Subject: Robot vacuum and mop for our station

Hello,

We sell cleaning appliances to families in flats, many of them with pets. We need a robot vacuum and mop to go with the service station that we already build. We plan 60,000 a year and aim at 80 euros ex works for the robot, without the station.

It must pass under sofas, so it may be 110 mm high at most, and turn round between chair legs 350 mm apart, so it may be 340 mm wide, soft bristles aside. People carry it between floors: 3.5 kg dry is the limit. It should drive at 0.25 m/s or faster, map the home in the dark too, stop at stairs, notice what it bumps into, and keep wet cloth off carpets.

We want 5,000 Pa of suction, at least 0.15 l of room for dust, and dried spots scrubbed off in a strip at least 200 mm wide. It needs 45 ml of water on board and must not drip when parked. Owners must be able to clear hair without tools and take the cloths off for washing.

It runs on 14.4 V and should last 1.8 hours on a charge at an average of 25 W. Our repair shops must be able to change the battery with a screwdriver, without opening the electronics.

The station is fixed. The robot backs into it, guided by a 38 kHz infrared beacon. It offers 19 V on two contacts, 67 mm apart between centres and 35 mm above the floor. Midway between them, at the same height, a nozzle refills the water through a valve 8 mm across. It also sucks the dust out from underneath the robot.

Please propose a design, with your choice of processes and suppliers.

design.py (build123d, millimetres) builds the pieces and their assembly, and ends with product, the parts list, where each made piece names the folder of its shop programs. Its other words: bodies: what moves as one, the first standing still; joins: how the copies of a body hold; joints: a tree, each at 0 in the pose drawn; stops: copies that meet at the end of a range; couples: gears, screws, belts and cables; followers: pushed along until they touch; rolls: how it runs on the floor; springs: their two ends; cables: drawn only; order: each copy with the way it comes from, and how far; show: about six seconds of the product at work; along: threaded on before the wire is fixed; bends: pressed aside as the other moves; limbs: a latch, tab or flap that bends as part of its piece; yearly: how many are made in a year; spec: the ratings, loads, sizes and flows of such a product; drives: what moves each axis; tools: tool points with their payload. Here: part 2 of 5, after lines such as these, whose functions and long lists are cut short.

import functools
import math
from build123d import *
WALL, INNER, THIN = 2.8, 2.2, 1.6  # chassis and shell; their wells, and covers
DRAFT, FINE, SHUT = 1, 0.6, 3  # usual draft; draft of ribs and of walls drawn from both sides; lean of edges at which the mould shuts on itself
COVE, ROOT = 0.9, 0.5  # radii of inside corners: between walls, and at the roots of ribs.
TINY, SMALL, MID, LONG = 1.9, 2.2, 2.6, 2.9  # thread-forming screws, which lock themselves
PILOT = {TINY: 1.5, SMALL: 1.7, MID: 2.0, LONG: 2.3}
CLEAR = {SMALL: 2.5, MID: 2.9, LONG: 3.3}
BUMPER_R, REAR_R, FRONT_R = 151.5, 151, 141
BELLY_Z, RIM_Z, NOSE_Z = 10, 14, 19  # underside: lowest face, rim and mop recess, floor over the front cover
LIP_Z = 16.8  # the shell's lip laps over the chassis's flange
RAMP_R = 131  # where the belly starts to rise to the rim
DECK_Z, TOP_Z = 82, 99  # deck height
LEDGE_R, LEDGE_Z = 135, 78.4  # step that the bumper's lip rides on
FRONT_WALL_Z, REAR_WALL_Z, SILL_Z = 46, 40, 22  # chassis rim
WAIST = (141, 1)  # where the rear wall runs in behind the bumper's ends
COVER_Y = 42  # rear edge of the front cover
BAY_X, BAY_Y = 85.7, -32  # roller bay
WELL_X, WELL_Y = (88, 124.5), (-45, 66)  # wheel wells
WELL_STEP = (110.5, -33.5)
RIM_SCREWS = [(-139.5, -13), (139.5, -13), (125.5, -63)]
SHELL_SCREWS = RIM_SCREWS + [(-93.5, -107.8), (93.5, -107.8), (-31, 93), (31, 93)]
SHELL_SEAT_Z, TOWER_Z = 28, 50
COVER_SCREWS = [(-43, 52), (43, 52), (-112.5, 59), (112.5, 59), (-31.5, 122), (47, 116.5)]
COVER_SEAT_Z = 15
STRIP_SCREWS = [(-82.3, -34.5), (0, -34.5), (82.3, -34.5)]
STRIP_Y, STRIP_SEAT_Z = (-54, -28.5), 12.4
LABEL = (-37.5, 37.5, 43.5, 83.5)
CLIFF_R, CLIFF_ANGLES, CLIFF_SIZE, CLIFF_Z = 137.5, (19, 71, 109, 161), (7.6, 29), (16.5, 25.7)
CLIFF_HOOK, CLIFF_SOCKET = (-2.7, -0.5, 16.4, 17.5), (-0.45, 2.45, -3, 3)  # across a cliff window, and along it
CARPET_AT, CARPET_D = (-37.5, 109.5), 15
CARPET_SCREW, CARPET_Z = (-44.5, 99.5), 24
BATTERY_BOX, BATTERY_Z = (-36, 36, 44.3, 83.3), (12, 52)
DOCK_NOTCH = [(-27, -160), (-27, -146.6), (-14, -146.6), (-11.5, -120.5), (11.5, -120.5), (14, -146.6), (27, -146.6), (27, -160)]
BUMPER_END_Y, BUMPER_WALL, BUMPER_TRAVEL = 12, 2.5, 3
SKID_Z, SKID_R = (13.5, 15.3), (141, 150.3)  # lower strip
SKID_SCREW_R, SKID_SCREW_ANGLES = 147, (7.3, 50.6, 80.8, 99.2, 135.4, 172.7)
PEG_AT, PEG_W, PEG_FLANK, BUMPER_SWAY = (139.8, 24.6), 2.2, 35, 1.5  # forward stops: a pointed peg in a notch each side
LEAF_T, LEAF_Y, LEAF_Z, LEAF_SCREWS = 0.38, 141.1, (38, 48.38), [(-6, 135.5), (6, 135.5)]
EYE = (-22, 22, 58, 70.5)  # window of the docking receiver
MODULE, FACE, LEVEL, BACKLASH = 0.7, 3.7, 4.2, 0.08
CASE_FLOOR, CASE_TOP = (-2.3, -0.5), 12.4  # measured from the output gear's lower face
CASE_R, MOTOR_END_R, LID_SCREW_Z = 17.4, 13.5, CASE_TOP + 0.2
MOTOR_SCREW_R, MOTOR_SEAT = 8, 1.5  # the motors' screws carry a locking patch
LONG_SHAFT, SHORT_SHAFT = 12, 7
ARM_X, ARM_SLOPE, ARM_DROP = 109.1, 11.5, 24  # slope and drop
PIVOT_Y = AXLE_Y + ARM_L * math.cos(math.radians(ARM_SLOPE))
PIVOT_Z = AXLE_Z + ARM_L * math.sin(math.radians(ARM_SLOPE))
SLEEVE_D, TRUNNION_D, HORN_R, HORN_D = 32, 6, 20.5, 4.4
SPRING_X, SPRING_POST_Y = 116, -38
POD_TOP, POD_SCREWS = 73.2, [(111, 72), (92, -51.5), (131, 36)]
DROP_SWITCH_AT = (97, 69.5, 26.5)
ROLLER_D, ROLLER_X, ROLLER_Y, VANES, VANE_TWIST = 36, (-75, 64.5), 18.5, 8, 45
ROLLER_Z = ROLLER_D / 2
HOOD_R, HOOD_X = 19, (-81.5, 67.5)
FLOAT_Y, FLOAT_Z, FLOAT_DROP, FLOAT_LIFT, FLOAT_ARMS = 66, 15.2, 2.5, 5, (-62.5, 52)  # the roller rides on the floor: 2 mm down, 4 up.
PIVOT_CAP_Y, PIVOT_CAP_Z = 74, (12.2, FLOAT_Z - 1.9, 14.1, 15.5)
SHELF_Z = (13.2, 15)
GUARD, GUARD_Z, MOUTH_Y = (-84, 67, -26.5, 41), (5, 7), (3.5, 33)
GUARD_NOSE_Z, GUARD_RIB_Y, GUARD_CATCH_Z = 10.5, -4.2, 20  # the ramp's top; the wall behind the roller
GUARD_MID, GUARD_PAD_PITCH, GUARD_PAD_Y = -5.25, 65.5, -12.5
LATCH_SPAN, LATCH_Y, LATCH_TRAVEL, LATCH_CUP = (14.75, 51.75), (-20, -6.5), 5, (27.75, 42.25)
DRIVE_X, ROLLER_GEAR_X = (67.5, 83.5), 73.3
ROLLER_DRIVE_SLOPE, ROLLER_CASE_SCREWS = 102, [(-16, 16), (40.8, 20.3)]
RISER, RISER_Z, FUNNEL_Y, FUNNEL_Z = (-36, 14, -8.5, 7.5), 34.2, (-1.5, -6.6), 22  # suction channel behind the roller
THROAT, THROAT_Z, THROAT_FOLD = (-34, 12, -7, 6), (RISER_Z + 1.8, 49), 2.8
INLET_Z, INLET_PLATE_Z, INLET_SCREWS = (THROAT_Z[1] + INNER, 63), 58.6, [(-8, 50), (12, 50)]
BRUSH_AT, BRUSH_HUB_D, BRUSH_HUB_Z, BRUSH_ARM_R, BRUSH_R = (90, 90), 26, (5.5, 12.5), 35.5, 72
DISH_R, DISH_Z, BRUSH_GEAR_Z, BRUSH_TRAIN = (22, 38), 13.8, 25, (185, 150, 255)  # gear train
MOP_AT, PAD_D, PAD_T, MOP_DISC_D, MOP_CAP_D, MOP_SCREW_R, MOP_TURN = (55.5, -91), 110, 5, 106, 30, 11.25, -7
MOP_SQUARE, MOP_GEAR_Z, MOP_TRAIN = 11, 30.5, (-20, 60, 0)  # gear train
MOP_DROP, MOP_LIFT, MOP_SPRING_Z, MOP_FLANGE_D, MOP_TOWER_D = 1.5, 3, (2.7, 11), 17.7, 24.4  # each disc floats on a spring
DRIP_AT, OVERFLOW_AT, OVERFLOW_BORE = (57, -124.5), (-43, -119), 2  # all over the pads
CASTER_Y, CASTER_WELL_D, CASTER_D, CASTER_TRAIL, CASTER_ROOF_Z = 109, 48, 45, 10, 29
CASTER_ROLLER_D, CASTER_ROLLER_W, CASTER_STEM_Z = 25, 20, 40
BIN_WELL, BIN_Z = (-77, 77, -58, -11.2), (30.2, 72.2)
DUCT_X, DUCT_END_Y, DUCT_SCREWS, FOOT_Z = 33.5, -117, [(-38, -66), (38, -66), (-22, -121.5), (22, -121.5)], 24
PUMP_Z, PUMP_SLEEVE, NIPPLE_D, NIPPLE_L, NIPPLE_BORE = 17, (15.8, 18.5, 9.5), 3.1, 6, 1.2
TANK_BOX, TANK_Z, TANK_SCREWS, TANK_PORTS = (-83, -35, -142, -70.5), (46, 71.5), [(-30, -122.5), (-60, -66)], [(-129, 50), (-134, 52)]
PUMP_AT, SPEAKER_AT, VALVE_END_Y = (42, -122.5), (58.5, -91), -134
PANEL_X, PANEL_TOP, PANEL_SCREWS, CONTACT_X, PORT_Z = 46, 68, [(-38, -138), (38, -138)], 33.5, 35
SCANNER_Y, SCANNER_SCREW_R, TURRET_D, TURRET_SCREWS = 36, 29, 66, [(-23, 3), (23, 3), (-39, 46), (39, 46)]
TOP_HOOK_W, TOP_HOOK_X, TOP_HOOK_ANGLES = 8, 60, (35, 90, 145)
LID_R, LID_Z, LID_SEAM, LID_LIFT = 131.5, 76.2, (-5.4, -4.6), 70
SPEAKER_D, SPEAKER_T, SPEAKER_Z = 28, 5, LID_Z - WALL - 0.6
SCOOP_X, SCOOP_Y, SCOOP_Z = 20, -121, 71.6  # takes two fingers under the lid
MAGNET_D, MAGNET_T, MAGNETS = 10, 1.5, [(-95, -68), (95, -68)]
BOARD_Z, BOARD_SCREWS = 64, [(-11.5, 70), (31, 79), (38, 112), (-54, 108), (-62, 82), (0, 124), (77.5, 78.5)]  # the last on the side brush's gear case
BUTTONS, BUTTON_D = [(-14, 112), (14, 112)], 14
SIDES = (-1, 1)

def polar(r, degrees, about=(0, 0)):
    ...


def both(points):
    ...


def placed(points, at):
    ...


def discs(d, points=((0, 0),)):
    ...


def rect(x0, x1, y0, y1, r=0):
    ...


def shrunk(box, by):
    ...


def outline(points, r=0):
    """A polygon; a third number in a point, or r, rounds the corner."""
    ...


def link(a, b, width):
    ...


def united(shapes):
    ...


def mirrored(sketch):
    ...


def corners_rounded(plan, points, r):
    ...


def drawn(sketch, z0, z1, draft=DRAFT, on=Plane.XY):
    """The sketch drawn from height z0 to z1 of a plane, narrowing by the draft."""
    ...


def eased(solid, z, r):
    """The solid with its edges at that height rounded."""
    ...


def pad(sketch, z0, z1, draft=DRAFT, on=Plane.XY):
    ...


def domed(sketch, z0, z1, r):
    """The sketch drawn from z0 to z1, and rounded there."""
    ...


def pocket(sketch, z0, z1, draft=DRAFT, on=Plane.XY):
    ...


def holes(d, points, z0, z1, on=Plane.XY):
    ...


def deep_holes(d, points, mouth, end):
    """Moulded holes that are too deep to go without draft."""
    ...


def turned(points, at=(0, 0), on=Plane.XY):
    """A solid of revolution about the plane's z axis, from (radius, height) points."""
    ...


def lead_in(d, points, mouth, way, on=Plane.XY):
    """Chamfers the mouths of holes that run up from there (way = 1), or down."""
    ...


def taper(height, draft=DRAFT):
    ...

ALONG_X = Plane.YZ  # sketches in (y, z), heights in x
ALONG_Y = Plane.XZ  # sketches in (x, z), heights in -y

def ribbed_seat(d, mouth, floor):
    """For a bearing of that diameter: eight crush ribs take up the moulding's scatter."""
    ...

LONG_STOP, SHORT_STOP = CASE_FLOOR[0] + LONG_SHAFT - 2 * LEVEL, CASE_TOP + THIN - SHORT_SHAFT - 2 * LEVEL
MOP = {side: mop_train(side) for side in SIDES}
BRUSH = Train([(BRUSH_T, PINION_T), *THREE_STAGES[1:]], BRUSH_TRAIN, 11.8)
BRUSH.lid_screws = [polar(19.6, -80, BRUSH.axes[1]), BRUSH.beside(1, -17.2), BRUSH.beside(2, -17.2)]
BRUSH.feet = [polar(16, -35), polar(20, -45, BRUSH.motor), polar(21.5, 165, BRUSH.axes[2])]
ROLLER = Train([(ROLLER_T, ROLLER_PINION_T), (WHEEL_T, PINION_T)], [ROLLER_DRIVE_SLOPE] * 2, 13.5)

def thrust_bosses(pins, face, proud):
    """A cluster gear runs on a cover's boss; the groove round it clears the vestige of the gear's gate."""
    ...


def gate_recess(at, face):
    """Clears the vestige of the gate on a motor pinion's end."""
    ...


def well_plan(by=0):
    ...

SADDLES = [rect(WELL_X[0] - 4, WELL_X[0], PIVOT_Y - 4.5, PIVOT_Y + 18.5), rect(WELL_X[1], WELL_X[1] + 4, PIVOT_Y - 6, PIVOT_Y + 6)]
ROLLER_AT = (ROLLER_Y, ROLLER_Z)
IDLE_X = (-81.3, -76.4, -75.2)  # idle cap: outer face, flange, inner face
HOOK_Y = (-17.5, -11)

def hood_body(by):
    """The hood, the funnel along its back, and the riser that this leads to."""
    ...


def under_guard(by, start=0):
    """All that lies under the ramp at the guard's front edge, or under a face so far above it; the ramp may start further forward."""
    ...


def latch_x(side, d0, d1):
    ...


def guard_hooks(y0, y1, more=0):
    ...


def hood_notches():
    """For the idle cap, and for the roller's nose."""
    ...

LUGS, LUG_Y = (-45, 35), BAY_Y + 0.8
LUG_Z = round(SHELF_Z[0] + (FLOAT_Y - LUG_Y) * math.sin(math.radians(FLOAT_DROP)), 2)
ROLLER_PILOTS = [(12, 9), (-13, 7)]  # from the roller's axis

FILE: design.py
def make_roller_housing():
    """Floats on two arms; the drive is screwed to its right end."""
    (z0, z1), (x0, x1), edge = SHELF_Z, HOOD_X, GUARD[2]
    arms = united([rect(x - 4, x + 4, 43, FLOAT_Y + 2.5) + rect(x - 7, x + 7, 38, 47) for x in FLOAT_ARMS])
    lug = outline([(edge + 0.1, z0), (edge - 0.1, LUG_Z), (LUG_Y, LUG_Z), (LUG_Y, LUG_Z + 1.8), (edge + 1.6, LUG_Z + 1.8), (edge + 1.9, z0)])
    end, reach = taper(z0 - 5, FINE), HOOD_R + 1.8 + taper(ROLLER_Z - z0, 1.5)
    skirt = rect(x0 + end, x1 - end, GUARD_RIB_Y + 0.2, ROLLER_Y + reach) - rect(x0 + 1.8, x1 - 1.8, -9, 9)  # open at the back, where the guard is the wall
    with BuildPart() as part:
        add(hood_body(1.8))
        pocket(rect(-90, 90, -20, 50), 0, z0, 0)
        pad(skirt, z0, GUARD_Z[1], FINE)
        add(under_guard(GUARD_Z[1] - GUARD_Z[0] + 0.05), mode=Mode.SUBTRACT)
        pad(rect(x0, x1, edge, 0), z0, z1, 0)
        for x in LUGS:  # land on the strip behind the roller when the floor falls away
            add(drawn(lug, x - 7, x + 7, 0, ALONG_X)[0] & drawn(rect(x - 6, x + 6, -40, 0), z0, 30, FINE)[0])
        pad(arms, z0, z1, 0)
        pad(arms, z1, 17.2)
        pad(guard_hooks(37.5, 44.2, 2.2), 17, GUARD_CATCH_Z)
        for x in FLOAT_ARMS:
            pad(discs(3.6, [(FLOAT_Y, FLOAT_Z)]), x - 6.5, x + 6.5, 0, ALONG_X)
            pad(rect(x - 0.8, x + 0.8, -25.5, -1), z1, 20.1, FINE)  # ribs, which also end the lift
        for y, z in ROLLER_CASE_SCREWS:
            pad(discs(5.6, [(y, z)]) + outline([(y - 2.8, z), (y - 2.95, z0), (y + 2.95, z0), (y + 2.8, z)]), x1 - 8, x1, 0, ALONG_X)
        add(hood_body(0), mode=Mode.SUBTRACT)
        pocket(united([rect(*latch_x(side, LATCH_SPAN[0] - 0.25, 23), HOOK_Y[0] - 0.4, HOOK_Y[1] + 0.4) for side in SIDES]), z0, z1, 0)
        pocket(guard_hooks(39.3, 42.1, 0.3), GUARD_CATCH_Z + 3, 10, 0.5)
        add(hood_notches(), mode=Mode.SUBTRACT)
        pocket(rect(*THROAT, 2), RISER_Z - 1, THROAT_Z[0], 0)
        holes(PILOT[MID], ROLLER_CASE_SCREWS, x1 - 6.8, x1, ALONG_X)
        holes(3.2, placed(ROLLER_PILOTS, ROLLER_AT), x1 - 2.5, x1, ALONG_X)
    return part.part


def make_pivot_cap():
    """Closes one of the housing's two pivots from below."""
    foot, face, seat, top = PIVOT_CAP_Z
    at, start = [(0, PIVOT_CAP_Y)], FLOAT_Y - 4.5
    fingers = mirrored(outline([(0, FLOAT_Y + 3.3), (4.3, FLOAT_Y + 3.3), (4.3, start), (7.9, start), (7.9, FLOAT_Y + 1.5), (3, PIVOT_CAP_Y + 2), (0, PIVOT_CAP_Y + 2)]))
    with BuildPart() as part:
        pad(fingers, foot, face, 0)
        pad(mirrored(rect(6.7, 7.9, start, FLOAT_Y + 1.5)), face, top, 3)  # straddle the chassis's lugs
        pad(discs(7.6, at), foot, top)
        holes(4.8, at, foot, seat)
        holes(CLEAR[SMALL], at, seat, top)
    return part.part


def stacked(profile):
    """A solid round the throat's window, from (offset, height) points."""
    x0, x1, y0, y1 = THROAT
    ring = lambda by: rect(x0 - by, x1 + by, y0 - by, y1 + by, 2 + by)
    return united([drawn(ring(a), z0, z1, math.degrees(math.atan2(a - b, z1 - z0)))[0] for (a, z0), (b, z1) in zip(profile, profile[1:]) if z1 > z0])


def throat_folds(by):
    foot, head = THROAT_Z[0] + 1, THROAT_Z[1] - 1
    return [(by + THROAT_FOLD * (k % 2), foot + (head - foot) * k / 4) for k in range(5)]


THROAT_ENDS = RISER_Z - 1.2, INLET_Z[0] + 1.2


def throat_bore():
    return stacked([(-0.9, THROAT_ENDS[0]), *throat_folds(-0.9), (-0.9, THROAT_ENDS[1])])


def make_throat():
    """Bellows with two folds, buttoned into the floating housing below and into the inlet duct above."""
    (low, high), (z0, z1) = THROAT_Z, THROAT_ENDS
    foot = [(-0.2, z0), (0.6, RISER_Z), (0.05, RISER_Z), (0.05, low), (1.3, low), (1.3, low + 1)]
    head = [(1.3, high - 1), (1.3, high), (0.05, high), (0.05, INLET_Z[0]), (0.6, INLET_Z[0]), (-0.2, z1)]
    with BuildPart() as part:
        add(stacked(foot + throat_folds(0.2) + head))
        add(throat_bore(), mode=Mode.SUBTRACT)
    return part.part


ROLLER_CASE_AT = [(y - ROLLER_Y, z - ROLLER_Z) for y, z in ROLLER_CASE_SCREWS]
ROLLER_LID_SCREWS = [(-38.5, -7), (17, -3.5), ROLLER.beside(1, 17.4)]
ROLLER_CASE_Z = (DRIVE_X[0] - ROLLER_GEAR_X, DRIVE_X[1] - ROLLER_GEAR_X)
ROLLER_LID_Z, ROLLER_MOTOR_Z = 8.3, LEVEL + LONG_STOP - LONG_SHAFT


def roller_case_plan(inset):
    low = -ROLLER.radii[0] + inset
    sole = outline([(-45 + inset, low + 2, 1), (-38, low), (6 - inset / 5, low), (22.5 - inset, low + 6.2 - inset / 3, 1), (23 - inset, -5 + inset / 2), (26.6 - inset, -1.5 + inset / 2), (26.6 - inset, 7 - inset, 3), (0, 14 - inset), (-22 + inset / 4, 2.2 - inset), (-45 + inset, 2.2 - inset, 3)])
    return sole + united([discs(2 * (r - inset), [at]) for at, r in zip(ROLLER.axes[1:], (CASE_R + 0.3, MOTOR_END_R))]) + discs(2 * (16.8 - inset), [ROLLER.beside(1, 4.6)])


def make_roller_gear_case():
    """Its sole shows beside the guard, and ramps up as that does."""
    under, top = ROLLER_CASE_Z
    with BuildPart() as part:
        pad(roller_case_plan(0), under, top)
        add(eased(drawn(roller_case_plan(THIN - 0.05), top, under + 1.8)[0], under + 1.8, 0.7), mode=Mode.SUBTRACT)
        pad(discs(19.6), under + 1, -0.8)
        pad(discs(5.4, ROLLER.pins), under + 1, -0.2)
        pad(discs(5.4, ROLLER_LID_SCREWS), under + 1, ROLLER_LID_Z)
        pad(link(ROLLER_LID_SCREWS[2], ROLLER.beside(1, 22), 5.4) & roller_case_plan(0.6), under + 1, ROLLER_LID_Z)
        pad(discs(22, [ROLLER.motor]), under, ROLLER_MOTOR_Z, 0)
        pad(discs(3, ROLLER_PILOTS), under, under - 1.2, 0)  # enter the housing's end wall
        pad(discs(3, ROLLER_PILOTS), under - 1.2, under - 1.8, 30)
        ribbed_seat(16, -0.8, under)
        holes(1.98, ROLLER.pins, under + 1.6, 0)
        lead_in(1.98, ROLLER.pins, -0.2, -1)
        deep_holes(PILOT[SMALL], ROLLER_LID_SCREWS, ROLLER_LID_Z, under)
        holes(10.1, [ROLLER.motor], ROLLER_MOTOR_Z, 0)
        holes(2.8, ROLLER.motor_screws, ROLLER_MOTOR_Z, 0)
        holes(5.4, ROLLER.motor_screws, ROLLER_MOTOR_Z + MOTOR_SEAT, 0)
        holes(CLEAR[MID], ROLLER_CASE_AT, under, under + 1.8)
    return part.part


def make_roller_gear_cover():
    with BuildPart() as part:
        pad(roller_case_plan(THIN + 0.05), ROLLER_LID_Z, ROLLER_LID_Z + THIN, 0)
        thrust_bosses(ROLLER.pins, ROLLER_LID_Z, 0.2)
        gate_recess(ROLLER.motor, ROLLER_LID_Z)
        pad(discs(4.4), ROLLER_LID_Z, ROLLER_LID_Z - 0.2, 0)
        holes(3.55, [(0, 0)], 0, 12)
        pad(discs(4.6, ROLLER.pins), ROLLER_LID_Z + THIN, ROLLER_LID_Z + THIN + 1)
        holes(2.04, ROLLER.pins, 0, ROLLER_LID_Z + THIN)
        lead_in(2.04, ROLLER.pins, ROLLER_LID_Z - 0.2, 1)
        holes(CLEAR[SMALL], ROLLER_LID_SCREWS, 0, 12)
    return part.part


GUARD_PAD = (-4, 4, -2.75, 2.75, 0.5)
GUARD_PADS = [(GUARD_MID + k * GUARD_PAD_PITCH, GUARD_PAD_Y) for k in (-1, 0, 1)]
RETAINER, RETAINER_Z, LATCH_END, LATCH_SPRING_Z, LATCH_SPRING_L = (GUARD[0] + 1.7, GUARD[1], -24.6, GUARD_RIB_Y), (11.5, SHELF_Z[0] - 0.1), 57.5, 9.3, 11.5
SQUEEGEE_FOOT = (-0.3, 6.1)
RETAINER_PEGS = [(GUARD_MID - 7, -21), (GUARD_MID + 7, -10)]


def guard_hook_flanks(y0):
    """The guard's two hooks narrow toward their barbs."""
    return drawn(guard_hooks(y0, 46), GUARD_NOSE_Z, GUARD_CATCH_Z + 3, SHUT)


def make_roller_guard():
    x0, x1, y0, y1 = GUARD
    (z0, z1), catch, rib = GUARD_Z, GUARD_CATCH_Z + 0.05, GUARD_RIB_Y
    side = outline([(y0, z0 + 1), (LATCH_Y[0] - 0.5, z0), (y1, z0), (y1, GUARD_NOSE_Z + z1 - z0), (MOUTH_Y[1], z1), (y0, z1)])
    windows = [rect(*latch_x(s, LATCH_SPAN[0] - 0.2, LATCH_SPAN[1] + LATCH_TRAVEL), LATCH_Y[0] - 0.2, LATCH_Y[1] + 0.2, 1.7) + rect(*latch_x(s, LATCH_CUP[0] - 1.4, LATCH_CUP[1] + 1.4 + LATCH_TRAVEL), -23.1, -15) for s in SIDES]
    hook = outline([(39.7, GUARD_NOSE_Z), (y1, GUARD_NOSE_Z + 0.5), (41.8, 15), (41.9, catch), (43.1, catch), (43.1, catch + 0.45), (41.6, catch + 2.4), (40.7, catch + 2.4), (40.5, 15)])
    fairing = outline([(-6.6, z0), (-4.6, z0 - 0.8), (4.6, z0 - 0.8), (6.6, z0)])
    across = lambda a, b: drawn(rect(a, b, 0, 50), 0, 20, 0)[0]
    with BuildPart() as part:
        pad(side, x0, x1, 0, ALONG_X)
        pad(rect(x0, x1, y0, y0 + 1.4) + rect(x0, x0 + 1.5, y0, y1), z1, SHELF_Z[0] - 0.1, FINE)
        add(under_guard(0, 0.6), mode=Mode.SUBTRACT)  # rides up over sills
        add(under_guard(0) & across(*ROLLER_X), mode=Mode.SUBTRACT)
        add(under_guard(0.5) & drawn(rect(ROLLER_X[0] + 1.5, 56, 38.7, 50), 0, 20, 0)[0], mode=Mode.SUBTRACT)
        pad(rect(x0 + 1, x1, rib - 1.3, rib) + rect(x0 + 1, x1, -25.6, -23.3) + [rect(*latch_x(s, LATCH_END + LATCH_SPRING_L, LATCH_END + LATCH_SPRING_L + 1.5), -24.6, rib) for s in SIDES], z1, RETAINER_Z[0], FINE)
        pad(rect(IDLE_X[0] + 2.6, IDLE_X[1] - 0.1, ROLLER_Y - 7, ROLLER_Y + 7), z1, ROLLER_Z - 6.05, FINE)  # traps the idle cap
        pad(discs(2.6, RETAINER_PEGS), z1, RETAINER_Z[0])
        pad(discs(1.6, RETAINER_PEGS), RETAINER_Z[0], RETAINER_Z[1] - 0.2)  # locate the retainer for welding
        add([flanks & drawn(hook, x0, x1, 0, ALONG_X)[0] for flanks in guard_hook_flanks(38)])  # they snap into the housing, and come out when the guard is swung down
        for x, y in GUARD_PADS:
            pad(Pos(x, 0) * fairing, -y - 3.4, -y + 3.4, 0, ALONG_Y)
        pocket(rect(*ROLLER_X, *MOUTH_Y), z0, z1, 0)
        pocket(rect(*ROLLER_X, SQUEEGEE_FOOT[0] - 0.1, MOUTH_Y[0]), SQUEEGEE_FOOT[1], z1, 0)
        pocket(united(windows), z0, z1, 0)
        pocket(united([rect(*latch_x(s, 27.8, 46.5), y0 - 1, -22) for s in SIDES]), z0, z0 + 1.1, 0)
        pocket(united([rect(x - 4.1, x + 4.1, y - 2.85, y + 2.85) for x, y in GUARD_PADS]), z0 - 1, z0, 0)
        pad(united([rect(*latch_x(s, d - 0.45, d + 0.45), y0 + 0.3, LATCH_Y[0] - 1) for s in SIDES for d in (21, 52.5)]), z0 + 1.2, z0 + 0.05, 0)
    return part.part


def make_latch_retainer():
    """Welded on the guard, over both sliders."""
    (z0, z1), edge = RETAINER_Z, RETAINER[3]
    with BuildPart() as part:
        pad(rect(*RETAINER), z0, z1, 0)
        pocket(outline([(edge, z0 + 1), (edge, z1), (edge - 2, z1)]), RISER[0] + 1, RISER[1] - 1, 0, ALONG_X)
        pocket(united([rect(*latch_x(s, 11.6, 23), HOOK_Y[0] - 0.4, HOOK_Y[1] + 0.4) for s in SIDES]), z0, z1, 0)
        holes(1.7, RETAINER_PEGS, z0, z1)
    return part.part


def make_right_latch():
    """Its x is measured from the guard's middle."""
    (d0, d1), (y0, y1), (c0, c1) = LATCH_SPAN, LATCH_Y, LATCH_CUP
    z0, z1, top = GUARD_Z[0] + 0.1, GUARD_Z[1] + 0.1, RETAINER_Z[0] - 0.2
    hook = outline([(d0, z1), (d0 - 0.1, SHELF_Z[1] + 0.1), (d0 - 2.6, SHELF_Z[1] + 0.1), (d0 - 2.6, SHELF_Z[1] + 0.9), (d0 + 0.3, 18.4), (d0 + 2.4, 18.4), (d0 + 2.6, z1)])
    with BuildPart() as part:
        pad(rect(d0, d1, y0, y1, 1.5) + rect(c0 - 1.2, c1 + 1.2, -22.9, -15), z1, z0, FINE)
        pad(rect(d0, LATCH_END, -22.9, y1 + 0.8), z1, z1 + 1.2, 0)  # wings, hook and spring seat
        pad(rect(c0 - 1.2, c1 + 1.2, -22.9, y1) + rect(LATCH_END - 1.5, LATCH_END, -18, -8.5), z1 + 1.2, top, FINE)
        add(drawn(hook, 0, 20, 0, ALONG_Y)[0] & drawn(rect(0, d1, *HOOK_Y), z1, 20, SHUT)[0])
        pocket(outline([(c0, -21.8), (c1, -21.8), (c1, y1 - 1.4, 2.8), (c0, y1 - 1.4, 2.8)]), z0, top - 1.2)  # for a finger
        pocket(outline([(17.6, -14.5), (20.8, -16.3), (20.8, -12.7)]), z0, z0 + 0.3, 0)
    return part.part


def make_left_latch():
    with BuildPart() as part:
        add(mirror(make_right_latch(), Plane.YZ, mode=Mode.PRIVATE))
    return part.part


def make_guard_pad():
    with BuildPart() as part:
        pad(rect(*GUARD_PAD), 0, 2, 0)
    return part.part


SQUEEGEE_X = (ROLLER_X[0] + 0.2, ROLLER_X[1] - 0.2)
SQUEEGEE = [(SQUEEGEE_FOOT[0], GUARD_Z[1]), SQUEEGEE_FOOT, (MOUTH_Y[0], SQUEEGEE_FOOT[1]), (MOUTH_Y[0], 4.4), (5.8, 0), (6.6, 0.4), (MOUTH_Y[0] + 1.1, 4.6), (MOUTH_Y[0] + 1.1, 6.3), (MOUTH_Y[0] + 0.5, GUARD_Z[1])]


def make_squeegee():
    with BuildPart() as part:
        pad(outline(SQUEEGEE), *SQUEEGEE_X, 0, ALONG_X)
    return part.part


# ---------------------------------------------------------------- chassis and bottom covers
CHASSIS_R = REAR_R - WALL - 0.2


def body_plan(inset=0):
    """Round rear, drawn in at the waist to the smaller front that the bumper wraps."""
    x, y = WAIST
    r, shift = REAR_R - inset, inset * math.sqrt(2)
    rear = discs(2 * r) & outline([(-x - 40 + shift, y - 40), (-170, -170), (170, -170), (x + 40 - shift, y - 40), (x - 20 - shift, y + 20), (20 - x + shift, y + 20)])
    return corners_rounded(rear, both([(r, y - 10)]), 11 - inset)


def cliff_plan(by, angles=CLIFF_ANGLES):
    depth, length = CLIFF_SIZE
    return united([Rot(0, 0, a) * rect(CLIFF_R - depth / 2 - by, CLIFF_R + depth / 2 + by, -length / 2 - by, length / 2 + by, 0.5 + by) for a in angles])


def chassis_plan(inset=0):
    return body_plan(REAR_R - CHASSIS_R + inset) + discs(2 * (FRONT_R - inset))


def mop_recess(by):
    return rect(-86.3 - by, 86.3 + by, -170, BAY_Y + 2) + discs(PAD_D + 5 + 2 * by, both([MOP_AT]))


def nose_plan(by):
    return outline([(-170, -27 - by * 1.4), (-134 + by, 9 - by * 0.4), (-131.5 + by, 28.5 - by * 0.3), (-126.5 + by, COVER_Y - 0.35 - by), (126.5 - by, COVER_Y - 0.35 - by), (131.5 - by, 28.5 - by * 0.3), (134 - by, 9 - by * 0.4), (170, -27 - by * 1.4), (170, 170), (-170, 170)])


def dock_plan(by):
    notch = [(x + math.copysign(by, x), y + by) for x, y in DOCK_NOTCH]
    return outline([(*p, r) for p, r in zip(notch, (0, 0, 9 - by, 11 + by, 11 + by, 9 - by, 0, 0))])


@functools.cache
def belly(by, lean=DRAFT):
    """All that lies under the chassis (by = 0), or under a face so far inside its floor; lean is that of the floor's steps."""
    (x0, x1, y0, y1), side = BATTERY_BOX, min(by, INNER)
    with BuildPart() as part:
        add(turned([(0, 0), (240, 0), (240, RIM_Z + by), (CHASSIS_R - 1, RIM_Z + by), (RAMP_R, BELLY_Z + by), (0, BELLY_Z + by)]))
        pad(mop_recess(by), 5, RIM_Z + by, lean)
        pad(nose_plan(by), 5, NOSE_Z + by, lean)
        pad(cliff_plan(1.3 + side * 0.8, CLIFF_ANGLES[::3]), 5, NOSE_Z + by, lean)
        pad(dock_plan(by) & discs(2 * (CHASSIS_R - INNER + side)), RIM_Z - 1, NOSE_Z + by)
        add(domed(rect(x0 - side, x1 + side, y0 - side, y1 + side, 2 + side), NOSE_Z - 1, BATTERY_Z[1] + by, COVE + side))
        add(domed(discs(CASTER_WELL_D + 2 * by, [(0, CASTER_Y)]), NOSE_Z - 1, CASTER_ROOF_Z + by, COVE + side))
        pad(cliff_plan(0.2 + side * 0.8), NOSE_Z - 1, CLIFF_Z[1] + 0.1 + side, lean)
    return part.part


MOP_FEET = [p for side in SIDES for p in placed(MOP[side].feet, (side * MOP_AT[0], MOP_AT[1]))]
BRUSH_FEET = placed(BRUSH.feet, BRUSH_AT)
CLIFF_ROOF_Z = CLIFF_Z[1] + 0.1 + INNER
BUMP_SWITCH_R, BUMP_SWITCH_Z, BUMP_SWITCH_ANGLES, BUMP_PRESS = 141, 31.5, (37, 143), 2  # at the shoulders, where pushes from ahead and from the side both reach them
SWITCH_PITCH, BATTERY_LEAD = 6.5, (-24, 50.5)
PIVOT_CAP_SCREWS = [(x, PIVOT_CAP_Y) for x in FLOAT_ARMS]
# Each switch has a peg and a screw: (pegs, screws, heights of the posts' foot and of the seat)
SWITCH_SEATS = [
    (*[both([(DROP_SWITCH_AT[0] + s * SWITCH_PITCH / 2, DROP_SWITCH_AT[1])]) for s in SIDES], DROP_SWITCH_AT[2] - 5.2, DROP_SWITCH_AT[2]),
    (*[both([polar(s * SWITCH_PITCH / 2, BUMP_SWITCH_ANGLES[0] + 90, polar(BUMP_SWITCH_R, BUMP_SWITCH_ANGLES[0]))]) for s in SIDES], NOSE_Z, BUMP_SWITCH_Z),
]
RIB, FEET = 1.7, MOP_FEET[3:]
REAR_RIBS = [(FEET[0], FEET[1]), (FEET[1], FEET[2]), (FEET[2], (80, BAY_Y - 1)), (FEET[0], SHELL_SCREWS[4]), ((0, -50), (82, -50)), ((20, -50), (20, BAY_Y - 1)), ((52, -50), (52, BAY_Y - 1)), ((124.5, -30), (143, -30)), ((108, -46.5), (125.5, -63))]
FRONT_RIBS = [((-37, 78), (-62, 82)), ((-62, 82), (-112, 82)), ((-54, 108), (-62, 82)), ((-54, 108), (-86, 109)), ((-31, 93), (-31, 84.5)), ((31, 93), (31, 84.5)), ((38, 112), (25, 110))]
# Posts that are cored from below: (places, height of the top, screw)
TOWERS = [(both(POD_SCREWS[:2]), PIVOT_Z, MID), (TANK_SCREWS, TANK_Z[0], MID), (BOARD_SCREWS[2:-1], BOARD_Z, MID)]


def at_cliffs(plan):
    return united([Rot(0, 0, a) * Pos(CLIFF_R, 0) * plan for a in CLIFF_ANGLES])


def at_both_ends(plan):
    return plan + plan.mirror(Plane.XZ)


def peg_point(reach):
    """The flanks of the bumper's peg, and of the notch that centres it."""
    (x, y), back = PEG_AT, taper(reach, PEG_FLANK)
    return [(x - reach, y - back), (x, y), (x + reach, y - back)]

def make_chassis():
    (wx0, wx1), (wy0, wy1), (sx, sy) = WELL_X, WELL_Y, WELL_STEP
    opening = outline([(wx0, wy0, 1.5), (sx, wy0, 1.5), (sx, sy, 1.5), (wx1, sy, 1.5), (wx1, 51), (wx0, 51)])
    bay = rect(-BAY_X, BAY_X, BAY_Y, COVER_Y + 0.1) + mirrored(rect(BATTERY_BOX[1] + INNER + 0.3, BAY_X, 40, 46))
    base, inside = BELLY_Z - 1, belly(WALL)
    hook_z = PIVOT_Z + HORN_R - 0.5
    spring_post = outline([(wy0 + 1.5, PIVOT_Z - 1.5), (sy - 1, PIVOT_Z - 1.5), (SPRING_POST_Y + 0.5, hook_z - 4), (SPRING_POST_Y + 0.45, hook_z), (wy0 + 2.2, hook_z)])
    ties = [((x, y), (x * 1.1, y * 1.1)) for x, y in SHELL_SCREWS[:5]] + [((x, y), (x * 1.05, -5)) for x, y in RIM_SCREWS[:2]]
    flanks, (h0, h1, hook_in, hook_out) = peg_point(BUMPER_SWAY + 0.5), CLIFF_HOOK
    notch = mirrored(outline([(136.6, flanks[0][1]), *flanks, (flanks[2][0], PEG_AT[1] + 1.7), (136.6, PEG_AT[1] + 1.7)]))
    stop_y = PIVOT_Y + HORN_R * math.sin(math.radians(ARM_SLOPE + ARM_DROP)) + HORN_D / 2
    with BuildPart() as part:
        # Floor and rim
        pad(chassis_plan(), base, 60, FINE)
        rim_top = drawn(rect(-170, 170, -170, WAIST[1] + 1), 62, REAR_WALL_Z, FINE)[0] + drawn(rect(-170, 170, -10, 170), 62, FRONT_WALL_Z, 0)[0]
        add(drawn(chassis_plan(WALL + 0.1), 62, base, FINE)[0] + rim_top - inside, mode=Mode.SUBTRACT)
        pad((body_plan(WALL / 2 + 0.2) - body_plan(WALL + 1.5)) & rect(-170, 170, -170, 0), base, LIP_Z - 0.2, 0)
        pad(cliff_plan(0.2 + INNER * 0.8), NOSE_Z - 1, CLIFF_ROOF_Z)
        pocket(rect(-PANEL_X - 3, PANEL_X + 3, -160, -130), 62, SILL_Z, FINE)  # under the rear panel
        shoulders = Rot(0, 0, 23.5) * rect(128, 150, -29, 29) + Rot(0, 0, BUMP_SWITCH_ANGLES[0]) * rect(136, 145, -8.5, 12.5)
        pocket(mirrored(shoulders + Rot(0, 0, CLIFF_ANGLES[1]) * rect(136, 145, -6, 6)), FRONT_WALL_Z + 1, CLIFF_ROOF_Z)  # beside the wheel wells, and for the switches and the sensors' plugs
        pocket(united([Rot(0, 0, math.degrees(math.atan2(y, x))) * rect(138, 152, -9, 9) for x, y in RIM_SCREWS]), 62, SHELL_SEAT_Z + 2)  # behind three screw towers
        pocket(Rot(0, 0, 45) * rect(136, 145, -8, 8), FRONT_WALL_Z + 1, BRUSH_GEAR_Z + CASE_FLOOR[0] - 0.4)  # for the side brush's gear case
        # Wheel wells and roller bay
        pad(mirrored(well_plan(INNER + 0.1)) + rect(-wx0, wx0, BAY_Y - INNER - 0.2, BAY_Y), base, 24, FINE)
        pad(mirrored(well_plan(INNER + 0.1)), base, PIVOT_Z, FINE)
        pad(mirrored(united(SADDLES) - rect(0, BAY_X, 0, 46.3)), NOSE_Z, PIVOT_Z, FINE)
        pad(mirrored(united([link(p, (p[0], p[1] * 0.9), 6.9) for p in POD_SCREWS[:2]])), base, PIVOT_Z)
        add([room - inside for room in drawn(mirrored(well_plan(0.4)), PIVOT_Z, base, FINE)], mode=Mode.SUBTRACT)
        pad(mirrored(rect(SPRING_X - 2, SPRING_X + 2, wy0 - 1, sy - 0.5)), BELLY_Z + 1, PIVOT_Z - 1, FINE)
        add([fin & drawn(spring_post, -130, 130, 0, ALONG_X)[0] for fin in drawn(mirrored(rect(SPRING_X - 1.6, SPRING_X + 1.6, wy0, sy)), PIVOT_Z - 1.5, hook_z, 0.5)])
        pad(discs(2.8, both([(SPRING_X, SPRING_POST_Y - 1)])), hook_z, POD_TOP - 2.6)  # for the spring's hook, which the pod's roof keeps on
        pad(mirrored(rect(109, 111.2, stop_y - 0.1, wy1 + 1)), NOSE_Z + 1, 33, FINE)  # the arm's lower stop
        pocket(mirrored(rect(DROP_SWITCH_AT[0] - 7.2, DROP_SWITCH_AT[0] + 7.2, wy1 - 2, wy1 + 4)), PIVOT_Z + 1, DROP_SWITCH_AT[2])
        for pegs, screws, foot, seat in SWITCH_SEATS:
            pad(discs(4.3 + 2 * taper(seat - foot), pegs + screws), foot, seat)
            pad(discs(1.9, pegs), seat, seat + 3, 0)
            holes(PILOT[TINY], screws, seat - 4.8, seat)
        # Ribs, posts, seats and stops
        pad(mirrored(united([link(a, b, RIB) for a, b in REAR_RIBS])), base, SILL_Z + 1, 0.5)
        pad(united([link(a, b, RIB) for a, b in FRONT_RIBS]), NOSE_Z + 1, 30, 0.5)
        pad(discs(11.2, SHELL_SCREWS), base, SHELL_SEAT_Z + 2)
        pad(discs(7.6, SHELL_SCREWS), SHELL_SEAT_Z + 2, TOWER_Z)
        for width, z0, z1, to_rim in ((11.2, base, SHELL_SEAT_Z + 2, ties), (7.6, SHELL_SEAT_Z + 2, REAR_WALL_Z, ties[3:5])):
            pad(united([link(a, b, width) for a, b in to_rim]) & chassis_plan(1.2), z0, z1)
        for places, top, _ in TOWERS:
            pad(discs(5.6 + 2 * taper(top - base), places), base, top)
        pad(discs(6, both(POD_SCREWS[2:])), CLIFF_Z[1] + 1, PIVOT_Z)
        pad(discs(6, BOARD_SCREWS[:2]), BATTERY_Z[1] + 1, BOARD_Z)
        pad(discs(6, INLET_SCREWS), BATTERY_Z[1] + 1, INLET_PLATE_Z)
        pad(discs(MOP_TOWER_D + 4.6, both([MOP_AT])), RIM_Z + 1, 20.8)  # the discs' hubs run in these caps, which keep splashes off the bearings
        pad(discs(5.4, MOP_FEET), RIM_Z + 1, MOP_GEAR_Z + CASE_FLOOR[0])
        pad(discs(5.8, DUCT_SCREWS + PANEL_SCREWS), RIM_Z + 1, FOOT_Z)
        pad(discs(5.4, STRIP_SCREWS), RIM_Z + 1, 21)
        pad(discs(5.2, COVER_SCREWS), NOSE_Z + 1, 22.6, 0)
        pad(discs(5.2, BRUSH_FEET), NOSE_Z + 1, BRUSH_GEAR_Z + CASE_FLOOR[0], 0)
        pad(discs(5.4, LEAF_SCREWS), NOSE_Z + 1, LEAF_Z[1] - LEAF_T, FINE)
        pad(rect(-9, 9, 139, LEAF_Y + 0.2) + [rect(x - 2.7, x + 2.7, y, 140) for x, y in LEAF_SCREWS], NOSE_Z, FRONT_WALL_Z - 1, FINE)
        pad(discs(10, [(0, CASTER_Y)]), CASTER_ROOF_Z + 1, CASTER_STEM_Z)
        pad(discs(CARPET_D + 3.4, [CARPET_AT]) + link(CARPET_SCREW, CARPET_AT, 5.4), NOSE_Z + 1, CARPET_Z)
        pad(discs(21.2, [PUMP_AT]), RIM_Z + 1, PUMP_Z + 10)
        pad(discs(NIPPLE_D + 0.5, both([DRIP_AT])), RIM_Z + 1, 22, 2)
        pad(discs(OVERFLOW_BORE + 2.1, [OVERFLOW_AT]), RIM_Z + 1, 22)
        pad(rect(-1.3, 1.3, VALVE_END_Y - 0.05, VALVE_END_Y + 7.5), NOSE_Z + 1, PORT_Z + 3, FINE)  # backs the refill valve against the station's nozzle
        pad(mirrored(rect(13, 15, 139, math.sqrt((BUMPER_R - BUMPER_WALL) ** 2 - 15**2) - BUMPER_TRAVEL + 0.05)), NOSE_Z, 25, FINE)
        pad(mirrored(Rot(0, 0, BUMP_SWITCH_ANGLES[0]) * rect(139, BUMPER_R - BUMPER_WALL - BUMP_PRESS + 0.05, -1.5, 1.5)), NOSE_Z, 25, FINE)  # spare the switches
        pad(notch, NOSE_Z, 24, FINE)
        add(belly(0), mode=Mode.SUBTRACT)
        # Under the floor
        pad(discs(5.2, COVER_SCREWS), NOSE_Z + 1, COVER_SEAT_Z + THIN, 0)
        pad(discs(5.2, BRUSH_FEET + [CARPET_SCREW]), NOSE_Z + 1, 17.8, 0)
        pad(discs(5.4, PIVOT_CAP_SCREWS), NOSE_Z + 1, PIVOT_CAP_Z[3])
        pad(notch, NOSE_Z, 15.8, FINE)
        proud = turned([(RAMP_R, BELLY_Z - 0.4), (CHASSIS_R - 1, RIM_Z - 0.4), (CHASSIS_R - 1, RIM_Z + 1), (RAMP_R, BELLY_Z + 1)])
        add([bead & proud for bead in drawn(discs(9.4, RIM_SCREWS), base, RIM_Z + 1, 0)])
        pad(united([rect(x + s * 4.3, x + s * 6.5, FLOAT_Y - 4.5, FLOAT_Y + 4.5) for x in FLOAT_ARMS for s in SIDES]), NOSE_Z + 1, FLOAT_Z - 1.9, FINE)
        pad((dock_plan(1.3) - dock_plan(0)) & discs(2 * CHASSIS_R - 1) & rect(-27, 27, -160, 0), RIM_Z + 1, RIM_Z - 1.2, 0)
        # Openings
        pocket(mirrored(opening), base, NOSE_Z + WALL, 0)
        pocket(mirrored(rect(118, wx1, 40, 51)), NOSE_Z, CLIFF_ROOF_Z + 1, 0)
        pocket(bay, base, 30, 0)
        for x in FLOAT_ARMS:
            pocket(discs(3.85, [(FLOAT_Y, FLOAT_Z)]) + rect(FLOAT_Y - 1.925, FLOAT_Y + 1.925, 10, FLOAT_Z), x - 7, x + 7, 0, ALONG_X)
        for side in SIDES:
            holes(SLEEVE_D, [(PIVOT_Y, PIVOT_Z)], side * (wx0 - 6), side * (wx0 + 1), ALONG_X)
            holes(TRUNNION_D + 0.2, [(PIVOT_Y, PIVOT_Z)], side * (wx1 - 1), side * (wx1 + 6), ALONG_X)
        pocket(discs(8.2, SHELL_SCREWS), base, SHELL_SEAT_Z)
        deep_holes(CLEAR[LONG] + 0.4, SHELL_SCREWS, TOWER_Z, SHELL_SEAT_Z)
        for places, top, screw in TOWERS:
            pocket(discs(2.8 + 2 * taper(top - 9 - base), places), base, top - 9)
            deep_holes(PILOT[screw], places, top, top - 9)
        deep_holes(PILOT[MID], both(POD_SCREWS[2:]), PIVOT_Z, CLIFF_Z[1])
        deep_holes(PILOT[MID], BOARD_SCREWS[:2], BOARD_Z, BATTERY_Z[1] + 1.6)
        holes(PILOT[MID], INLET_SCREWS, BATTERY_Z[1], INLET_PLATE_Z)
        deep_holes(PILOT[MID], DUCT_SCREWS + PANEL_SCREWS, FOOT_Z, RIM_Z + 1.6)
        deep_holes(PILOT[SMALL], MOP_FEET, MOP_GEAR_Z + CASE_FLOOR[0], RIM_Z + 1.6)
        holes(PILOT[SMALL], STRIP_SCREWS + COVER_SCREWS + BRUSH_FEET + PIVOT_CAP_SCREWS + [CARPET_SCREW], base, CARPET_Z)
        deep_holes(PILOT[SMALL], LEAF_SCREWS, LEAF_Z[1], CASTER_ROOF_Z + 1)
        pocket(discs(MOP_TOWER_D + 1.2, both([MOP_AT])), RIM_Z - 1, 19)
        holes(20.2, both([MOP_AT]), base, 21)
        holes(15.7, [BRUSH_AT], base, 23)
        deep_holes(6.1, [(0, CASTER_Y)], CASTER_ROOF_Z, CASTER_STEM_Z)
        holes(CARPET_D - 0.1, [CARPET_AT], base, CARPET_Z)
        deep_holes(PUMP_SLEEVE[1] - 0.5, [PUMP_AT], PUMP_Z + 10, PUMP_Z)
        holes(NIPPLE_BORE, both([DRIP_AT]), base, 23)
        holes(OVERFLOW_BORE, [OVERFLOW_AT], base, 23)
        pocket(at_cliffs(rect(*shrunk((*CLIFF_SOCKET, 0), -0.6))), PIVOT_Z + 1, CLIFF_Z[1], 0.5)
        pocket(at_cliffs(at_both_ends(rect(h0 - 0.5, h1 + 0.5, hook_in - 0.45, hook_out + 1.3))), FRONT_WALL_Z + 1, NOSE_Z - 1, 0.5)  # for the windows' hooks
        pocket(at_cliffs(at_both_ends(rect(h0 - 0.5, h1 + 0.5, hook_in - 1.4, hook_out))), FRONT_WALL_Z + 1, CLIFF_ROOF_Z, 0.5)
        pocket(Pos(BATTERY_LEAD) * rect(-7, 7, -4.7, 4.1, 2), BATTERY_Z[1] - 1, BATTERY_Z[1] + WALL, 0)  # passes the battery's plug
    return part.part


COVER_R, COVER_RAMP, COVER_RIM_Z, COVER_T = 141.5, (121, 137.5), 16, 1.9


def under_cover(by):
    """All that lies under the front cover, or under a face so far inside it."""
    inner, outer = DISH_R
    ramp = turned([(0, 0), (150, 0), (150, COVER_RIM_Z + by), (COVER_RAMP[1], COVER_RIM_Z + by), (COVER_RAMP[0], BELLY_Z + by), (0, BELLY_Z + by)])
    return ramp + turned([(0, 0), (outer, 0), (outer, BELLY_Z + by - 0.01), (inner, DISH_Z + by), (0, DISH_Z + by)], BRUSH_AT)


def make_front_cover():
    x0, x1, y0, y1 = LABEL
    plan = discs(2 * COVER_R) & rect(-150, 150, COVER_Y, 150)
    notches = [Rot(0, 0, a) * rect(CLIFF_R - 5.6, 150, -16.3, 16.3, 2) for a in CLIFF_ANGLES]
    with BuildPart() as part:
        pad(plan - notches, BELLY_Z, 20, 0)
        add(under_cover(COVER_T), mode=Mode.INTERSECT)
        pad(discs(9, COVER_SCREWS), BELLY_Z, COVER_SEAT_Z + THIN)
        pad(discs(CASTER_WELL_D + 3, [(0, CASTER_Y)]), BELLY_Z, NOSE_Z - 0.2, FINE)
        add(under_cover(0), mode=Mode.SUBTRACT)
        pad(link(polar(14.3, 150, BRUSH_AT), polar(14.9, 150, BRUSH_AT), 1.8), DISH_Z + 0.5, DISH_Z - 2)  # strips hair off the brush's hub
        pocket(outline([(x0, y0), (x1, y0), (x1, y1), (x0 + 3.5, y1), (x0, y1 - 3.5)]), BELLY_Z, BELLY_Z + 0.5, 0)
        pocket(discs(6.4, COVER_SCREWS), BELLY_Z, COVER_SEAT_Z)
        holes(CLEAR[SMALL], COVER_SCREWS, BELLY_Z, 20)
        pocket(discs(CASTER_WELL_D, [(0, CASTER_Y)]), BELLY_Z, 20, FINE)
        holes(CARPET_D, [CARPET_AT], BELLY_Z, 20)
        holes(15.8, [BRUSH_AT], BELLY_Z, 20)
    return part.part


def strip_plan(inset):
    return rect(-85.5 + inset, 85.5 - inset, STRIP_Y[0] + inset, STRIP_Y[1] - inset, 1) - discs(PAD_D + 4.6 + 2 * inset, both([MOP_AT]))


def make_rear_strip():
    """Behind the roller; it is the floating housing's lower stop."""
    with BuildPart() as part:
        pad(strip_plan(0), RIM_Z, BELLY_Z)
        pocket(united([f for f in strip_plan(1.5).faces()]) - discs(8.6, STRIP_SCREWS), RIM_Z, BELLY_Z + 1.8, 0)
        pocket(rect(-78, 78, BAY_Y, 0) - discs(8.6, STRIP_SCREWS), RIM_Z, SHELF_Z[0], 0)
        pocket(rect(-30, 30, STRIP_Y[0] - 1, STRIP_Y[0] + 1.3), BELLY_Z, BELLY_Z + 0.5, 0)  # step along its tip, between the mops
        pocket(discs(5.4, STRIP_SCREWS), BELLY_Z, STRIP_SEAT_Z, 0)
        holes(CLEAR[SMALL], STRIP_SCREWS, BELLY_Z, RIM_Z)
    return part.part


CLIFF_BARB, CLIFF_CATCH_Z = 0.9, CLIFF_ROOF_Z + 0.05


def cliff_barb_windows(reach=0.1):
    h0, h1, inside, _ = CLIFF_HOOK
    return at_both_ends(rect(h0, h1, inside - CLIFF_BARB - 0.55, inside + reach))


def make_cliff_window():
    """A cup that lets infrared through; a hook at each end snaps over the roof of its pocket."""
    (depth, length), (z0, z1), (h0, h1, inside, outside) = CLIFF_SIZE, CLIFF_Z, CLIFF_HOOK
    tab, catch = NOSE_Z - 0.05, CLIFF_CATCH_Z
    plan = lambda by: rect(-depth / 2 + by, depth / 2 - by, -length / 2 + by, length / 2 - by, 0.4)
    hook = outline([(inside + 0.1, tab), (inside, catch), (inside - CLIFF_BARB, catch), (inside - CLIFF_BARB, catch + 0.4), (inside + 0.1, catch + 2), (outside - 0.05, catch + 2), (outside + 0.05, tab)])
    with BuildPart() as part:
        pad(plan(0), NOSE_Z - 1, z1)
        pad(plan(0), NOSE_Z - 1, z0, 0)
        pad(rect(h0 - 0.7, h1 + 1.3, -outside - 0.05, outside + 0.05) - cliff_barb_windows(), tab - 1, tab, 0)
        add([side & drawn(rect(h0, h1, -20, 20), tab, catch + 2, SHUT)[0] for side in drawn(mirrored(hook), -5, 5, 0, ALONG_X)])
        pocket(plan(1.2), z1, z0 + 1.2, FINE)
    return part.part


# ---------------------------------------------------------------- bumper
SKID_SCREWS = [polar(SKID_SCREW_R, a) for a in SKID_SCREW_ANGLES]


def bumper_body(by):
    """All that the bumper wraps, out to its outer face (by = 0) or a face so far inside it."""
    r, lip = BUMPER_R - by, DECK_Z + 0.2 - by * 1.1
    return turned([(0, 5), (r, 5), (r, lip - 1.9, 5 - by), (LEDGE_R - 2, lip + 0.7), (0, lip + 0.7)])


def make_bumper():
    front = rect(-160, 160, BUMPER_END_Y, 160)
    with BuildPart() as part:
        add(bumper_body(0) - bumper_body(BUMPER_WALL))
        add(drawn(united([link(p, (p[0], p[1] + 22), 4.8) for p in SKID_SCREWS]) & discs(2 * BUMPER_R - 2), SKID_Z[1], SKID_Z[1] + 7.5, 0))
        add(drawn(front, SKID_Z[1], 90, 0), mode=Mode.INTERSECT)
        holes(2 * (LEDGE_R + BUMPER_TRAVEL + 0.4), [(0, 0)], 70, 90)
        holes(PILOT[SMALL], SKID_SCREWS, SKID_Z[1], SKID_Z[1] + 6)
        pocket(rect(*EYE, 4), -160, -140, 0, ALONG_Y)
    return part.part


def make_bumper_window():
    x0, x1, z0, z1 = EYE
    shell = lambda r0, r1: turned([(r0, z0 - 5), (r1, z0 - 5), (r1, z1 + 5), (r0, z1 + 5)])
    with BuildPart() as part:
        add(shell(BUMPER_R - BUMPER_WALL - 1.2, BUMPER_R - BUMPER_WALL) & drawn(rect(x0 - 2, x1 + 2, z0 - 2, z1 + 1.5, 5), -160, -140, 0, ALONG_Y)[0])
        add(shell(BUMPER_R - BUMPER_WALL - 0.5, BUMPER_R) & drawn(rect(x0 + 0.05, x1 - 0.05, z0 + 0.05, z1 - 0.05, 4), -160, -140, 0, ALONG_Y)[0])
    return part.part


def make_bumper_strip():
    (z0, z1), (inner, outer) = SKID_Z, SKID_R
    end = outline([(160, -1.5), (139, 19.5), (138, 27), (100, 27), (100, -1.5)])
    notch = lambda a: Rot(0, 0, a) * (discs(291.4) & rect(100, 150, -20.5, 20.5))
    notches = [corners_rounded(notch(a), [polar(145.7, a + s * 8.1) for s in SIDES], 3) for a in CLIFF_ANGLES]
    point = peg_point(PEG_W / 2)
    tips = mirrored(outline([(149, 9.5), (139, 19.5), (138, 27), (146, 29)]))
    with BuildPart() as part:
        pad(((discs(2 * outer) - discs(2 * inner)) & rect(-160, 160, 0, 160)) + tips - mirrored(end) - notches - discs(40, [BRUSH_AT]), z0, z1, 0)
        pad((discs(2 * outer) - discs(2 * outer - 2)) & rect(-160, 160, 12, 160), z0, z0 - 0.5, 0)
        pad(mirrored(outline([*point, (point[2][0], PEG_AT[1] - 2.6), (point[0][0], PEG_AT[1] - 2.6)])), z1, NOSE_Z - 0.3, FINE)
        holes(CLEAR[SMALL], SKID_SCREWS, z0 - 1, z1)
    return part.part


LEAF_ROOT, LEAF_ARM, LEAF_TIP, LEAF_RISE, LEAF_TURN, LEAF_R, LEAF_TAB = 13, 29, 5, 2.5, 30, 1.6, (10, 8)
LEAF_PRELOAD = 4  # degrees that each arm is bent further than it sits


def bent_strip(steps, thickness, radius):
    """Section of a strip that starts along +x with its back on y = 0: lengths, and bends in degrees to the left, in turn."""
    at, heading, faces = (0, 0), 0, []
    for k, step in enumerate(steps):
        if k % 2 == 0:
            faces.append(Pos(at) * Rot(0, 0, heading) * rect(0, step, 0, thickness))
            at = polar(step, heading, at)
        else:
            reach = radius + thickness if step > 0 else -radius
            centre, start = polar(reach, heading + 90, at), heading - math.copysign(90, step)
            wedge = outline([centre, *[polar(3 * (radius + thickness), start + step * f, centre) for f in (0, 0.5, 1)]])
            faces.append((discs(2 * (radius + thickness), [centre]) - discs(2 * radius, [centre])) & wedge)
            at, heading = polar(abs(reach), start + step, centre), heading + step
    return united(faces)


def make_bumper_spring():
    """Leaf spring, screwed down by the tab at its middle."""
    z0, z1 = LEAF_Z
    width, length = LEAF_TAB
    drop = LEAF_R + LEAF_T
    with BuildPart() as part:
        pad(Pos(0, LEAF_Y) * mirrored(bent_strip([LEAF_ROOT, LEAF_RISE, LEAF_ARM, -LEAF_TURN, LEAF_TIP], LEAF_T, LEAF_R)), z0, z1 - drop - 1, 0)
        pad(Pos(LEAF_Y + LEAF_T, z1 - drop - 1) * Rot(0, 0, 90) * bent_strip([1, 90, length], LEAF_T, LEAF_R), -width, width, 0, ALONG_X)
        holes(CLEAR[SMALL], LEAF_SCREWS, z1 - 1, z1 + 1)
    return part.part


# ---------------------------------------------------------------- upper shell, lid and scanner guard
SCANNER_SCREWS = [polar(SCANNER_SCREW_R, a, (0, SCANNER_Y)) for a in (30, 150, 270)]
UNDER_Z = LID_Z - WALL
GRILLE = [polar(r, 360 * k / count, SPEAKER_AT) for r, count in ((0, 1), (4.5, 6), (9, 12)) for k in range(count)]


def bin_plan(by):
    x0, x1, y0, y1 = BIN_WELL
    return rect(x0 - by, x1 + by, y0 - by, y1 + by, 6 + by)


@functools.cache
def shell_body(by):
    """All that the upper shell encloses, out to its outer face (by = 0) or a face so far inside it."""
    top, well = DECK_Z - by, min(by, INNER)
    with BuildPart() as part:
        pad(body_plan(by), RIM_Z - by, top, 0.75)
        pad(discs(2 * (FRONT_R - by)), RIM_Z - by, LEDGE_Z - by, FINE)
        pad(discs(2 * (LEDGE_R - by)), LEDGE_Z - 3, top)
        r = REAR_R - by - taper(top - RIM_Z, 0.75)
        add(turned([(0, 0), (r + 3.5, 0), (r + 3.5, top - 12), (r + 0.3, top - 5.5, 12), (r - 2.6, top, 4.5 - by), (0, top)]), mode=Mode.INTERSECT)
        pocket(discs(2 * (LID_R + 1.2 + by)), DECK_Z + 1, LID_Z - by)
        add(domed(bin_plan(well), LID_Z, BIN_Z[0] - well, COVE + well), mode=Mode.SUBTRACT)
        pocket(rect(-SCOOP_X - by, SCOOP_X + by, -170, SCOOP_Y + by, 6 + by), DECK_Z + 1, SCOOP_Z - by)
    return part.part


def shell_openings():
    """Each widens downward, from its top."""
    t0, t1 = RISER[:2]
    front = rect(-170, 170, WAIST[1] + 0.8, 170) + (discs(2 * FRONT_R - 0.3) & mirrored(rect(120, 150, -8, 5)))
    return [
        *drawn(front, FRONT_WALL_Z + 0.2, 0, -SHUT),  # the chassis's rim
        *drawn(mirrored(rect(100, 170, 29.3, 81.7)) + rect(EYE[0] - 2.7, EYE[1] + 2.7, 120, 170), UNDER_Z - 1, FRONT_WALL_Z, -SHUT),  # wheel pods, docking receiver
        *drawn(rect(t0 - 3.1, t1 + 3.1, BIN_WELL[3] - 0.4, BIN_WELL[3] + 3.5), INLET_Z[1] + 3.5, 20, -SHUT),  # riser, throat and inlet duct
        *drawn(rect(0.2 - DUCT_X, DUCT_X - 0.2, BIN_WELL[2] - 3.4, BIN_WELL[2] + 0.2), LID_Z + 1, 20, -SHUT),  # fan duct, and the way in for the bin's gasket
    ]


def panel_opening():
    return drawn(rect(-PANEL_X - 0.5, PANEL_X + 0.5, -170, -135), 5, PANEL_TOP + 0.2, FINE)[0]


def top_plan(inset):
    return discs(2 * (LID_R - inset)) & rect(-160, 160, LID_SEAM[1] + inset, 160)


def top_hooks(width):
    """Strips across the top cover's edge."""
    strips = [Rot(0, 0, a) * rect(LID_R - 5, LID_R + 5, -width / 2, width / 2) for a in TOP_HOOK_ANGLES]
    return united(strips + [rect(side * TOP_HOOK_X - width / 2, side * TOP_HOOK_X + width / 2, LID_SEAM[1] - 5, LID_SEAM[1] + 5) for side in SIDES])


def top_hook_flanks():
    """The hooks narrow toward their tips."""
    return drawn(top_hooks(TOP_HOOK_W + 2 * taper(DECK_Z - LID_Z, SHUT)), DECK_Z, TOP_CATCH_Z - 2, SHUT)


def make_upper_shell():
    with BuildPart() as part:
        add(shell_body(0) - shell_body(WALL))
        add(shell_body(WALL / 2) & drawn(discs(2 * REAR_R), 0, LIP_Z, 0)[0], mode=Mode.SUBTRACT)
        for opening in [*shell_openings(), panel_opening()]:
            add(opening, mode=Mode.SUBTRACT)
        for places, root in ((SHELL_SCREWS[:5], DECK_Z - 1), (SHELL_SCREWS[5:], LID_Z - 1)):
            pad(discs(6.6, places), root, TOWER_Z, FINE)
            deep_holes(PILOT[LONG], places, TOWER_Z, min(root - 1.8, TOWER_Z + 23))
        pad(discs(5.2, TURRET_SCREWS + SCANNER_SCREWS), LID_Z - 1, 70.8, 0)
        holes(MAGNET_D + 0.1, MAGNETS, LID_Z - MAGNET_T, LID_Z)
        holes(PILOT[SMALL], TURRET_SCREWS + SCANNER_SCREWS, 70, LID_Z)
        pocket(top_hooks(TOP_HOOK_W + 0.4) & (top_plan(-0.2) - top_plan(2.2)), UNDER_Z, LID_Z, 0)
        holes(51, [(0, SCANNER_Y)], 70, LID_Z)
        holes(BUTTON_D + 0.4, BUTTONS, 70, LID_Z)
        holes(SPEAKER_D - 4, [SPEAKER_AT], 70, LID_Z)
    return part.part


def deck_ribs(edge, way):
    return [rect(x - 0.7, x + 0.7, edge + way, way * math.sqrt((LID_R - 1) ** 2 - x**2)) for x in (-105, -75, 75, 105)]


def make_lid():
    """Lifts off by its rear edge; two pairs of magnets hold it."""
    under, edge = DECK_Z - INNER, LID_SEAM[0]
    with BuildPart() as part:
        pad(discs(2 * LID_R) & rect(-160, 160, -160, edge), DECK_Z, LID_Z)
        pocket(discs(2 * (LID_R - 2)) & rect(-160, 160, -160, edge - 2), LID_Z, under)
        pocket(rect(2 - SCOOP_X, SCOOP_X - 2, -160, SCOOP_Y), LID_Z, under, 10)  # the fingers hook under the plate
        pad(united(deck_ribs(edge, -1) + [rect(-112, 112, -61.7, -60.3)]), under, LID_Z + 0.8)
        pad(discs(MAGNET_D + 3, MAGNETS), under, LID_Z)
        holes(MAGNET_D + 0.1, MAGNETS, LID_Z, LID_Z + MAGNET_T)
        holes(MAGNET_D - 1.2, MAGNETS, LID_Z, under)
        holes(2.5, GRILLE, LID_Z, DECK_Z)
    return part.part


TOP_CATCH_Z, BUTTON_FLANGE_Z = UNDER_Z - 0.05, (LID_Z + 0.6, LID_Z + 1.7)  # the flange floats, and lands on the deck before the switch is crushed


def make_top_cover():
    """Snaps on last: it hides the scanner's screws, and keeps the buttons in."""
    under, edge, catch = DECK_Z - INNER, LID_SEAM[1], TOP_CATCH_Z
    barb = drawn(top_plan(-0.7), catch, catch - 0.4, 0)[0] + drawn(top_plan(-0.7), catch - 0.4, catch - 2, 32)
    hooks = barb + drawn(top_plan(-0.11), catch, DECK_Z - 0.5, FINE) - drawn(top_plan(1.05), catch - 2, under, 1.5)
    with BuildPart() as part:
        pad(top_plan(0), DECK_Z, LID_Z)
        pocket(top_plan(2), LID_Z, under)
        pocket(top_hooks(TOP_HOOK_W + 2.6), LID_Z, under, FINE)
        add([hooks & strip for strip in top_hook_flanks()])
        pad(united(deck_ribs(edge, 1) + [rect(-92, 92, 81.3, 82.7)]), under, LID_Z, 0.5)
        pad(discs(BUTTON_D + 3.4, BUTTONS), under, BUTTON_FLANGE_Z[1] + 0.5)
        holes(TURRET_D + 7.4, [(0, SCANNER_Y)], LID_Z, DECK_Z)
        pocket(discs(BUTTON_D + 0.5, BUTTONS), LID_Z, DECK_Z, 0.5)
        lead_in(BUTTON_D + 0.5, BUTTONS, BUTTON_FLANGE_Z[1] + 0.5, 1)
    return part.part


GUARD_BORE = [TURRET_D / 2 + by for by in (0.7, 0.6, 0.05)]  # radii inside the scanner's guard: foot, collar and top of the posts
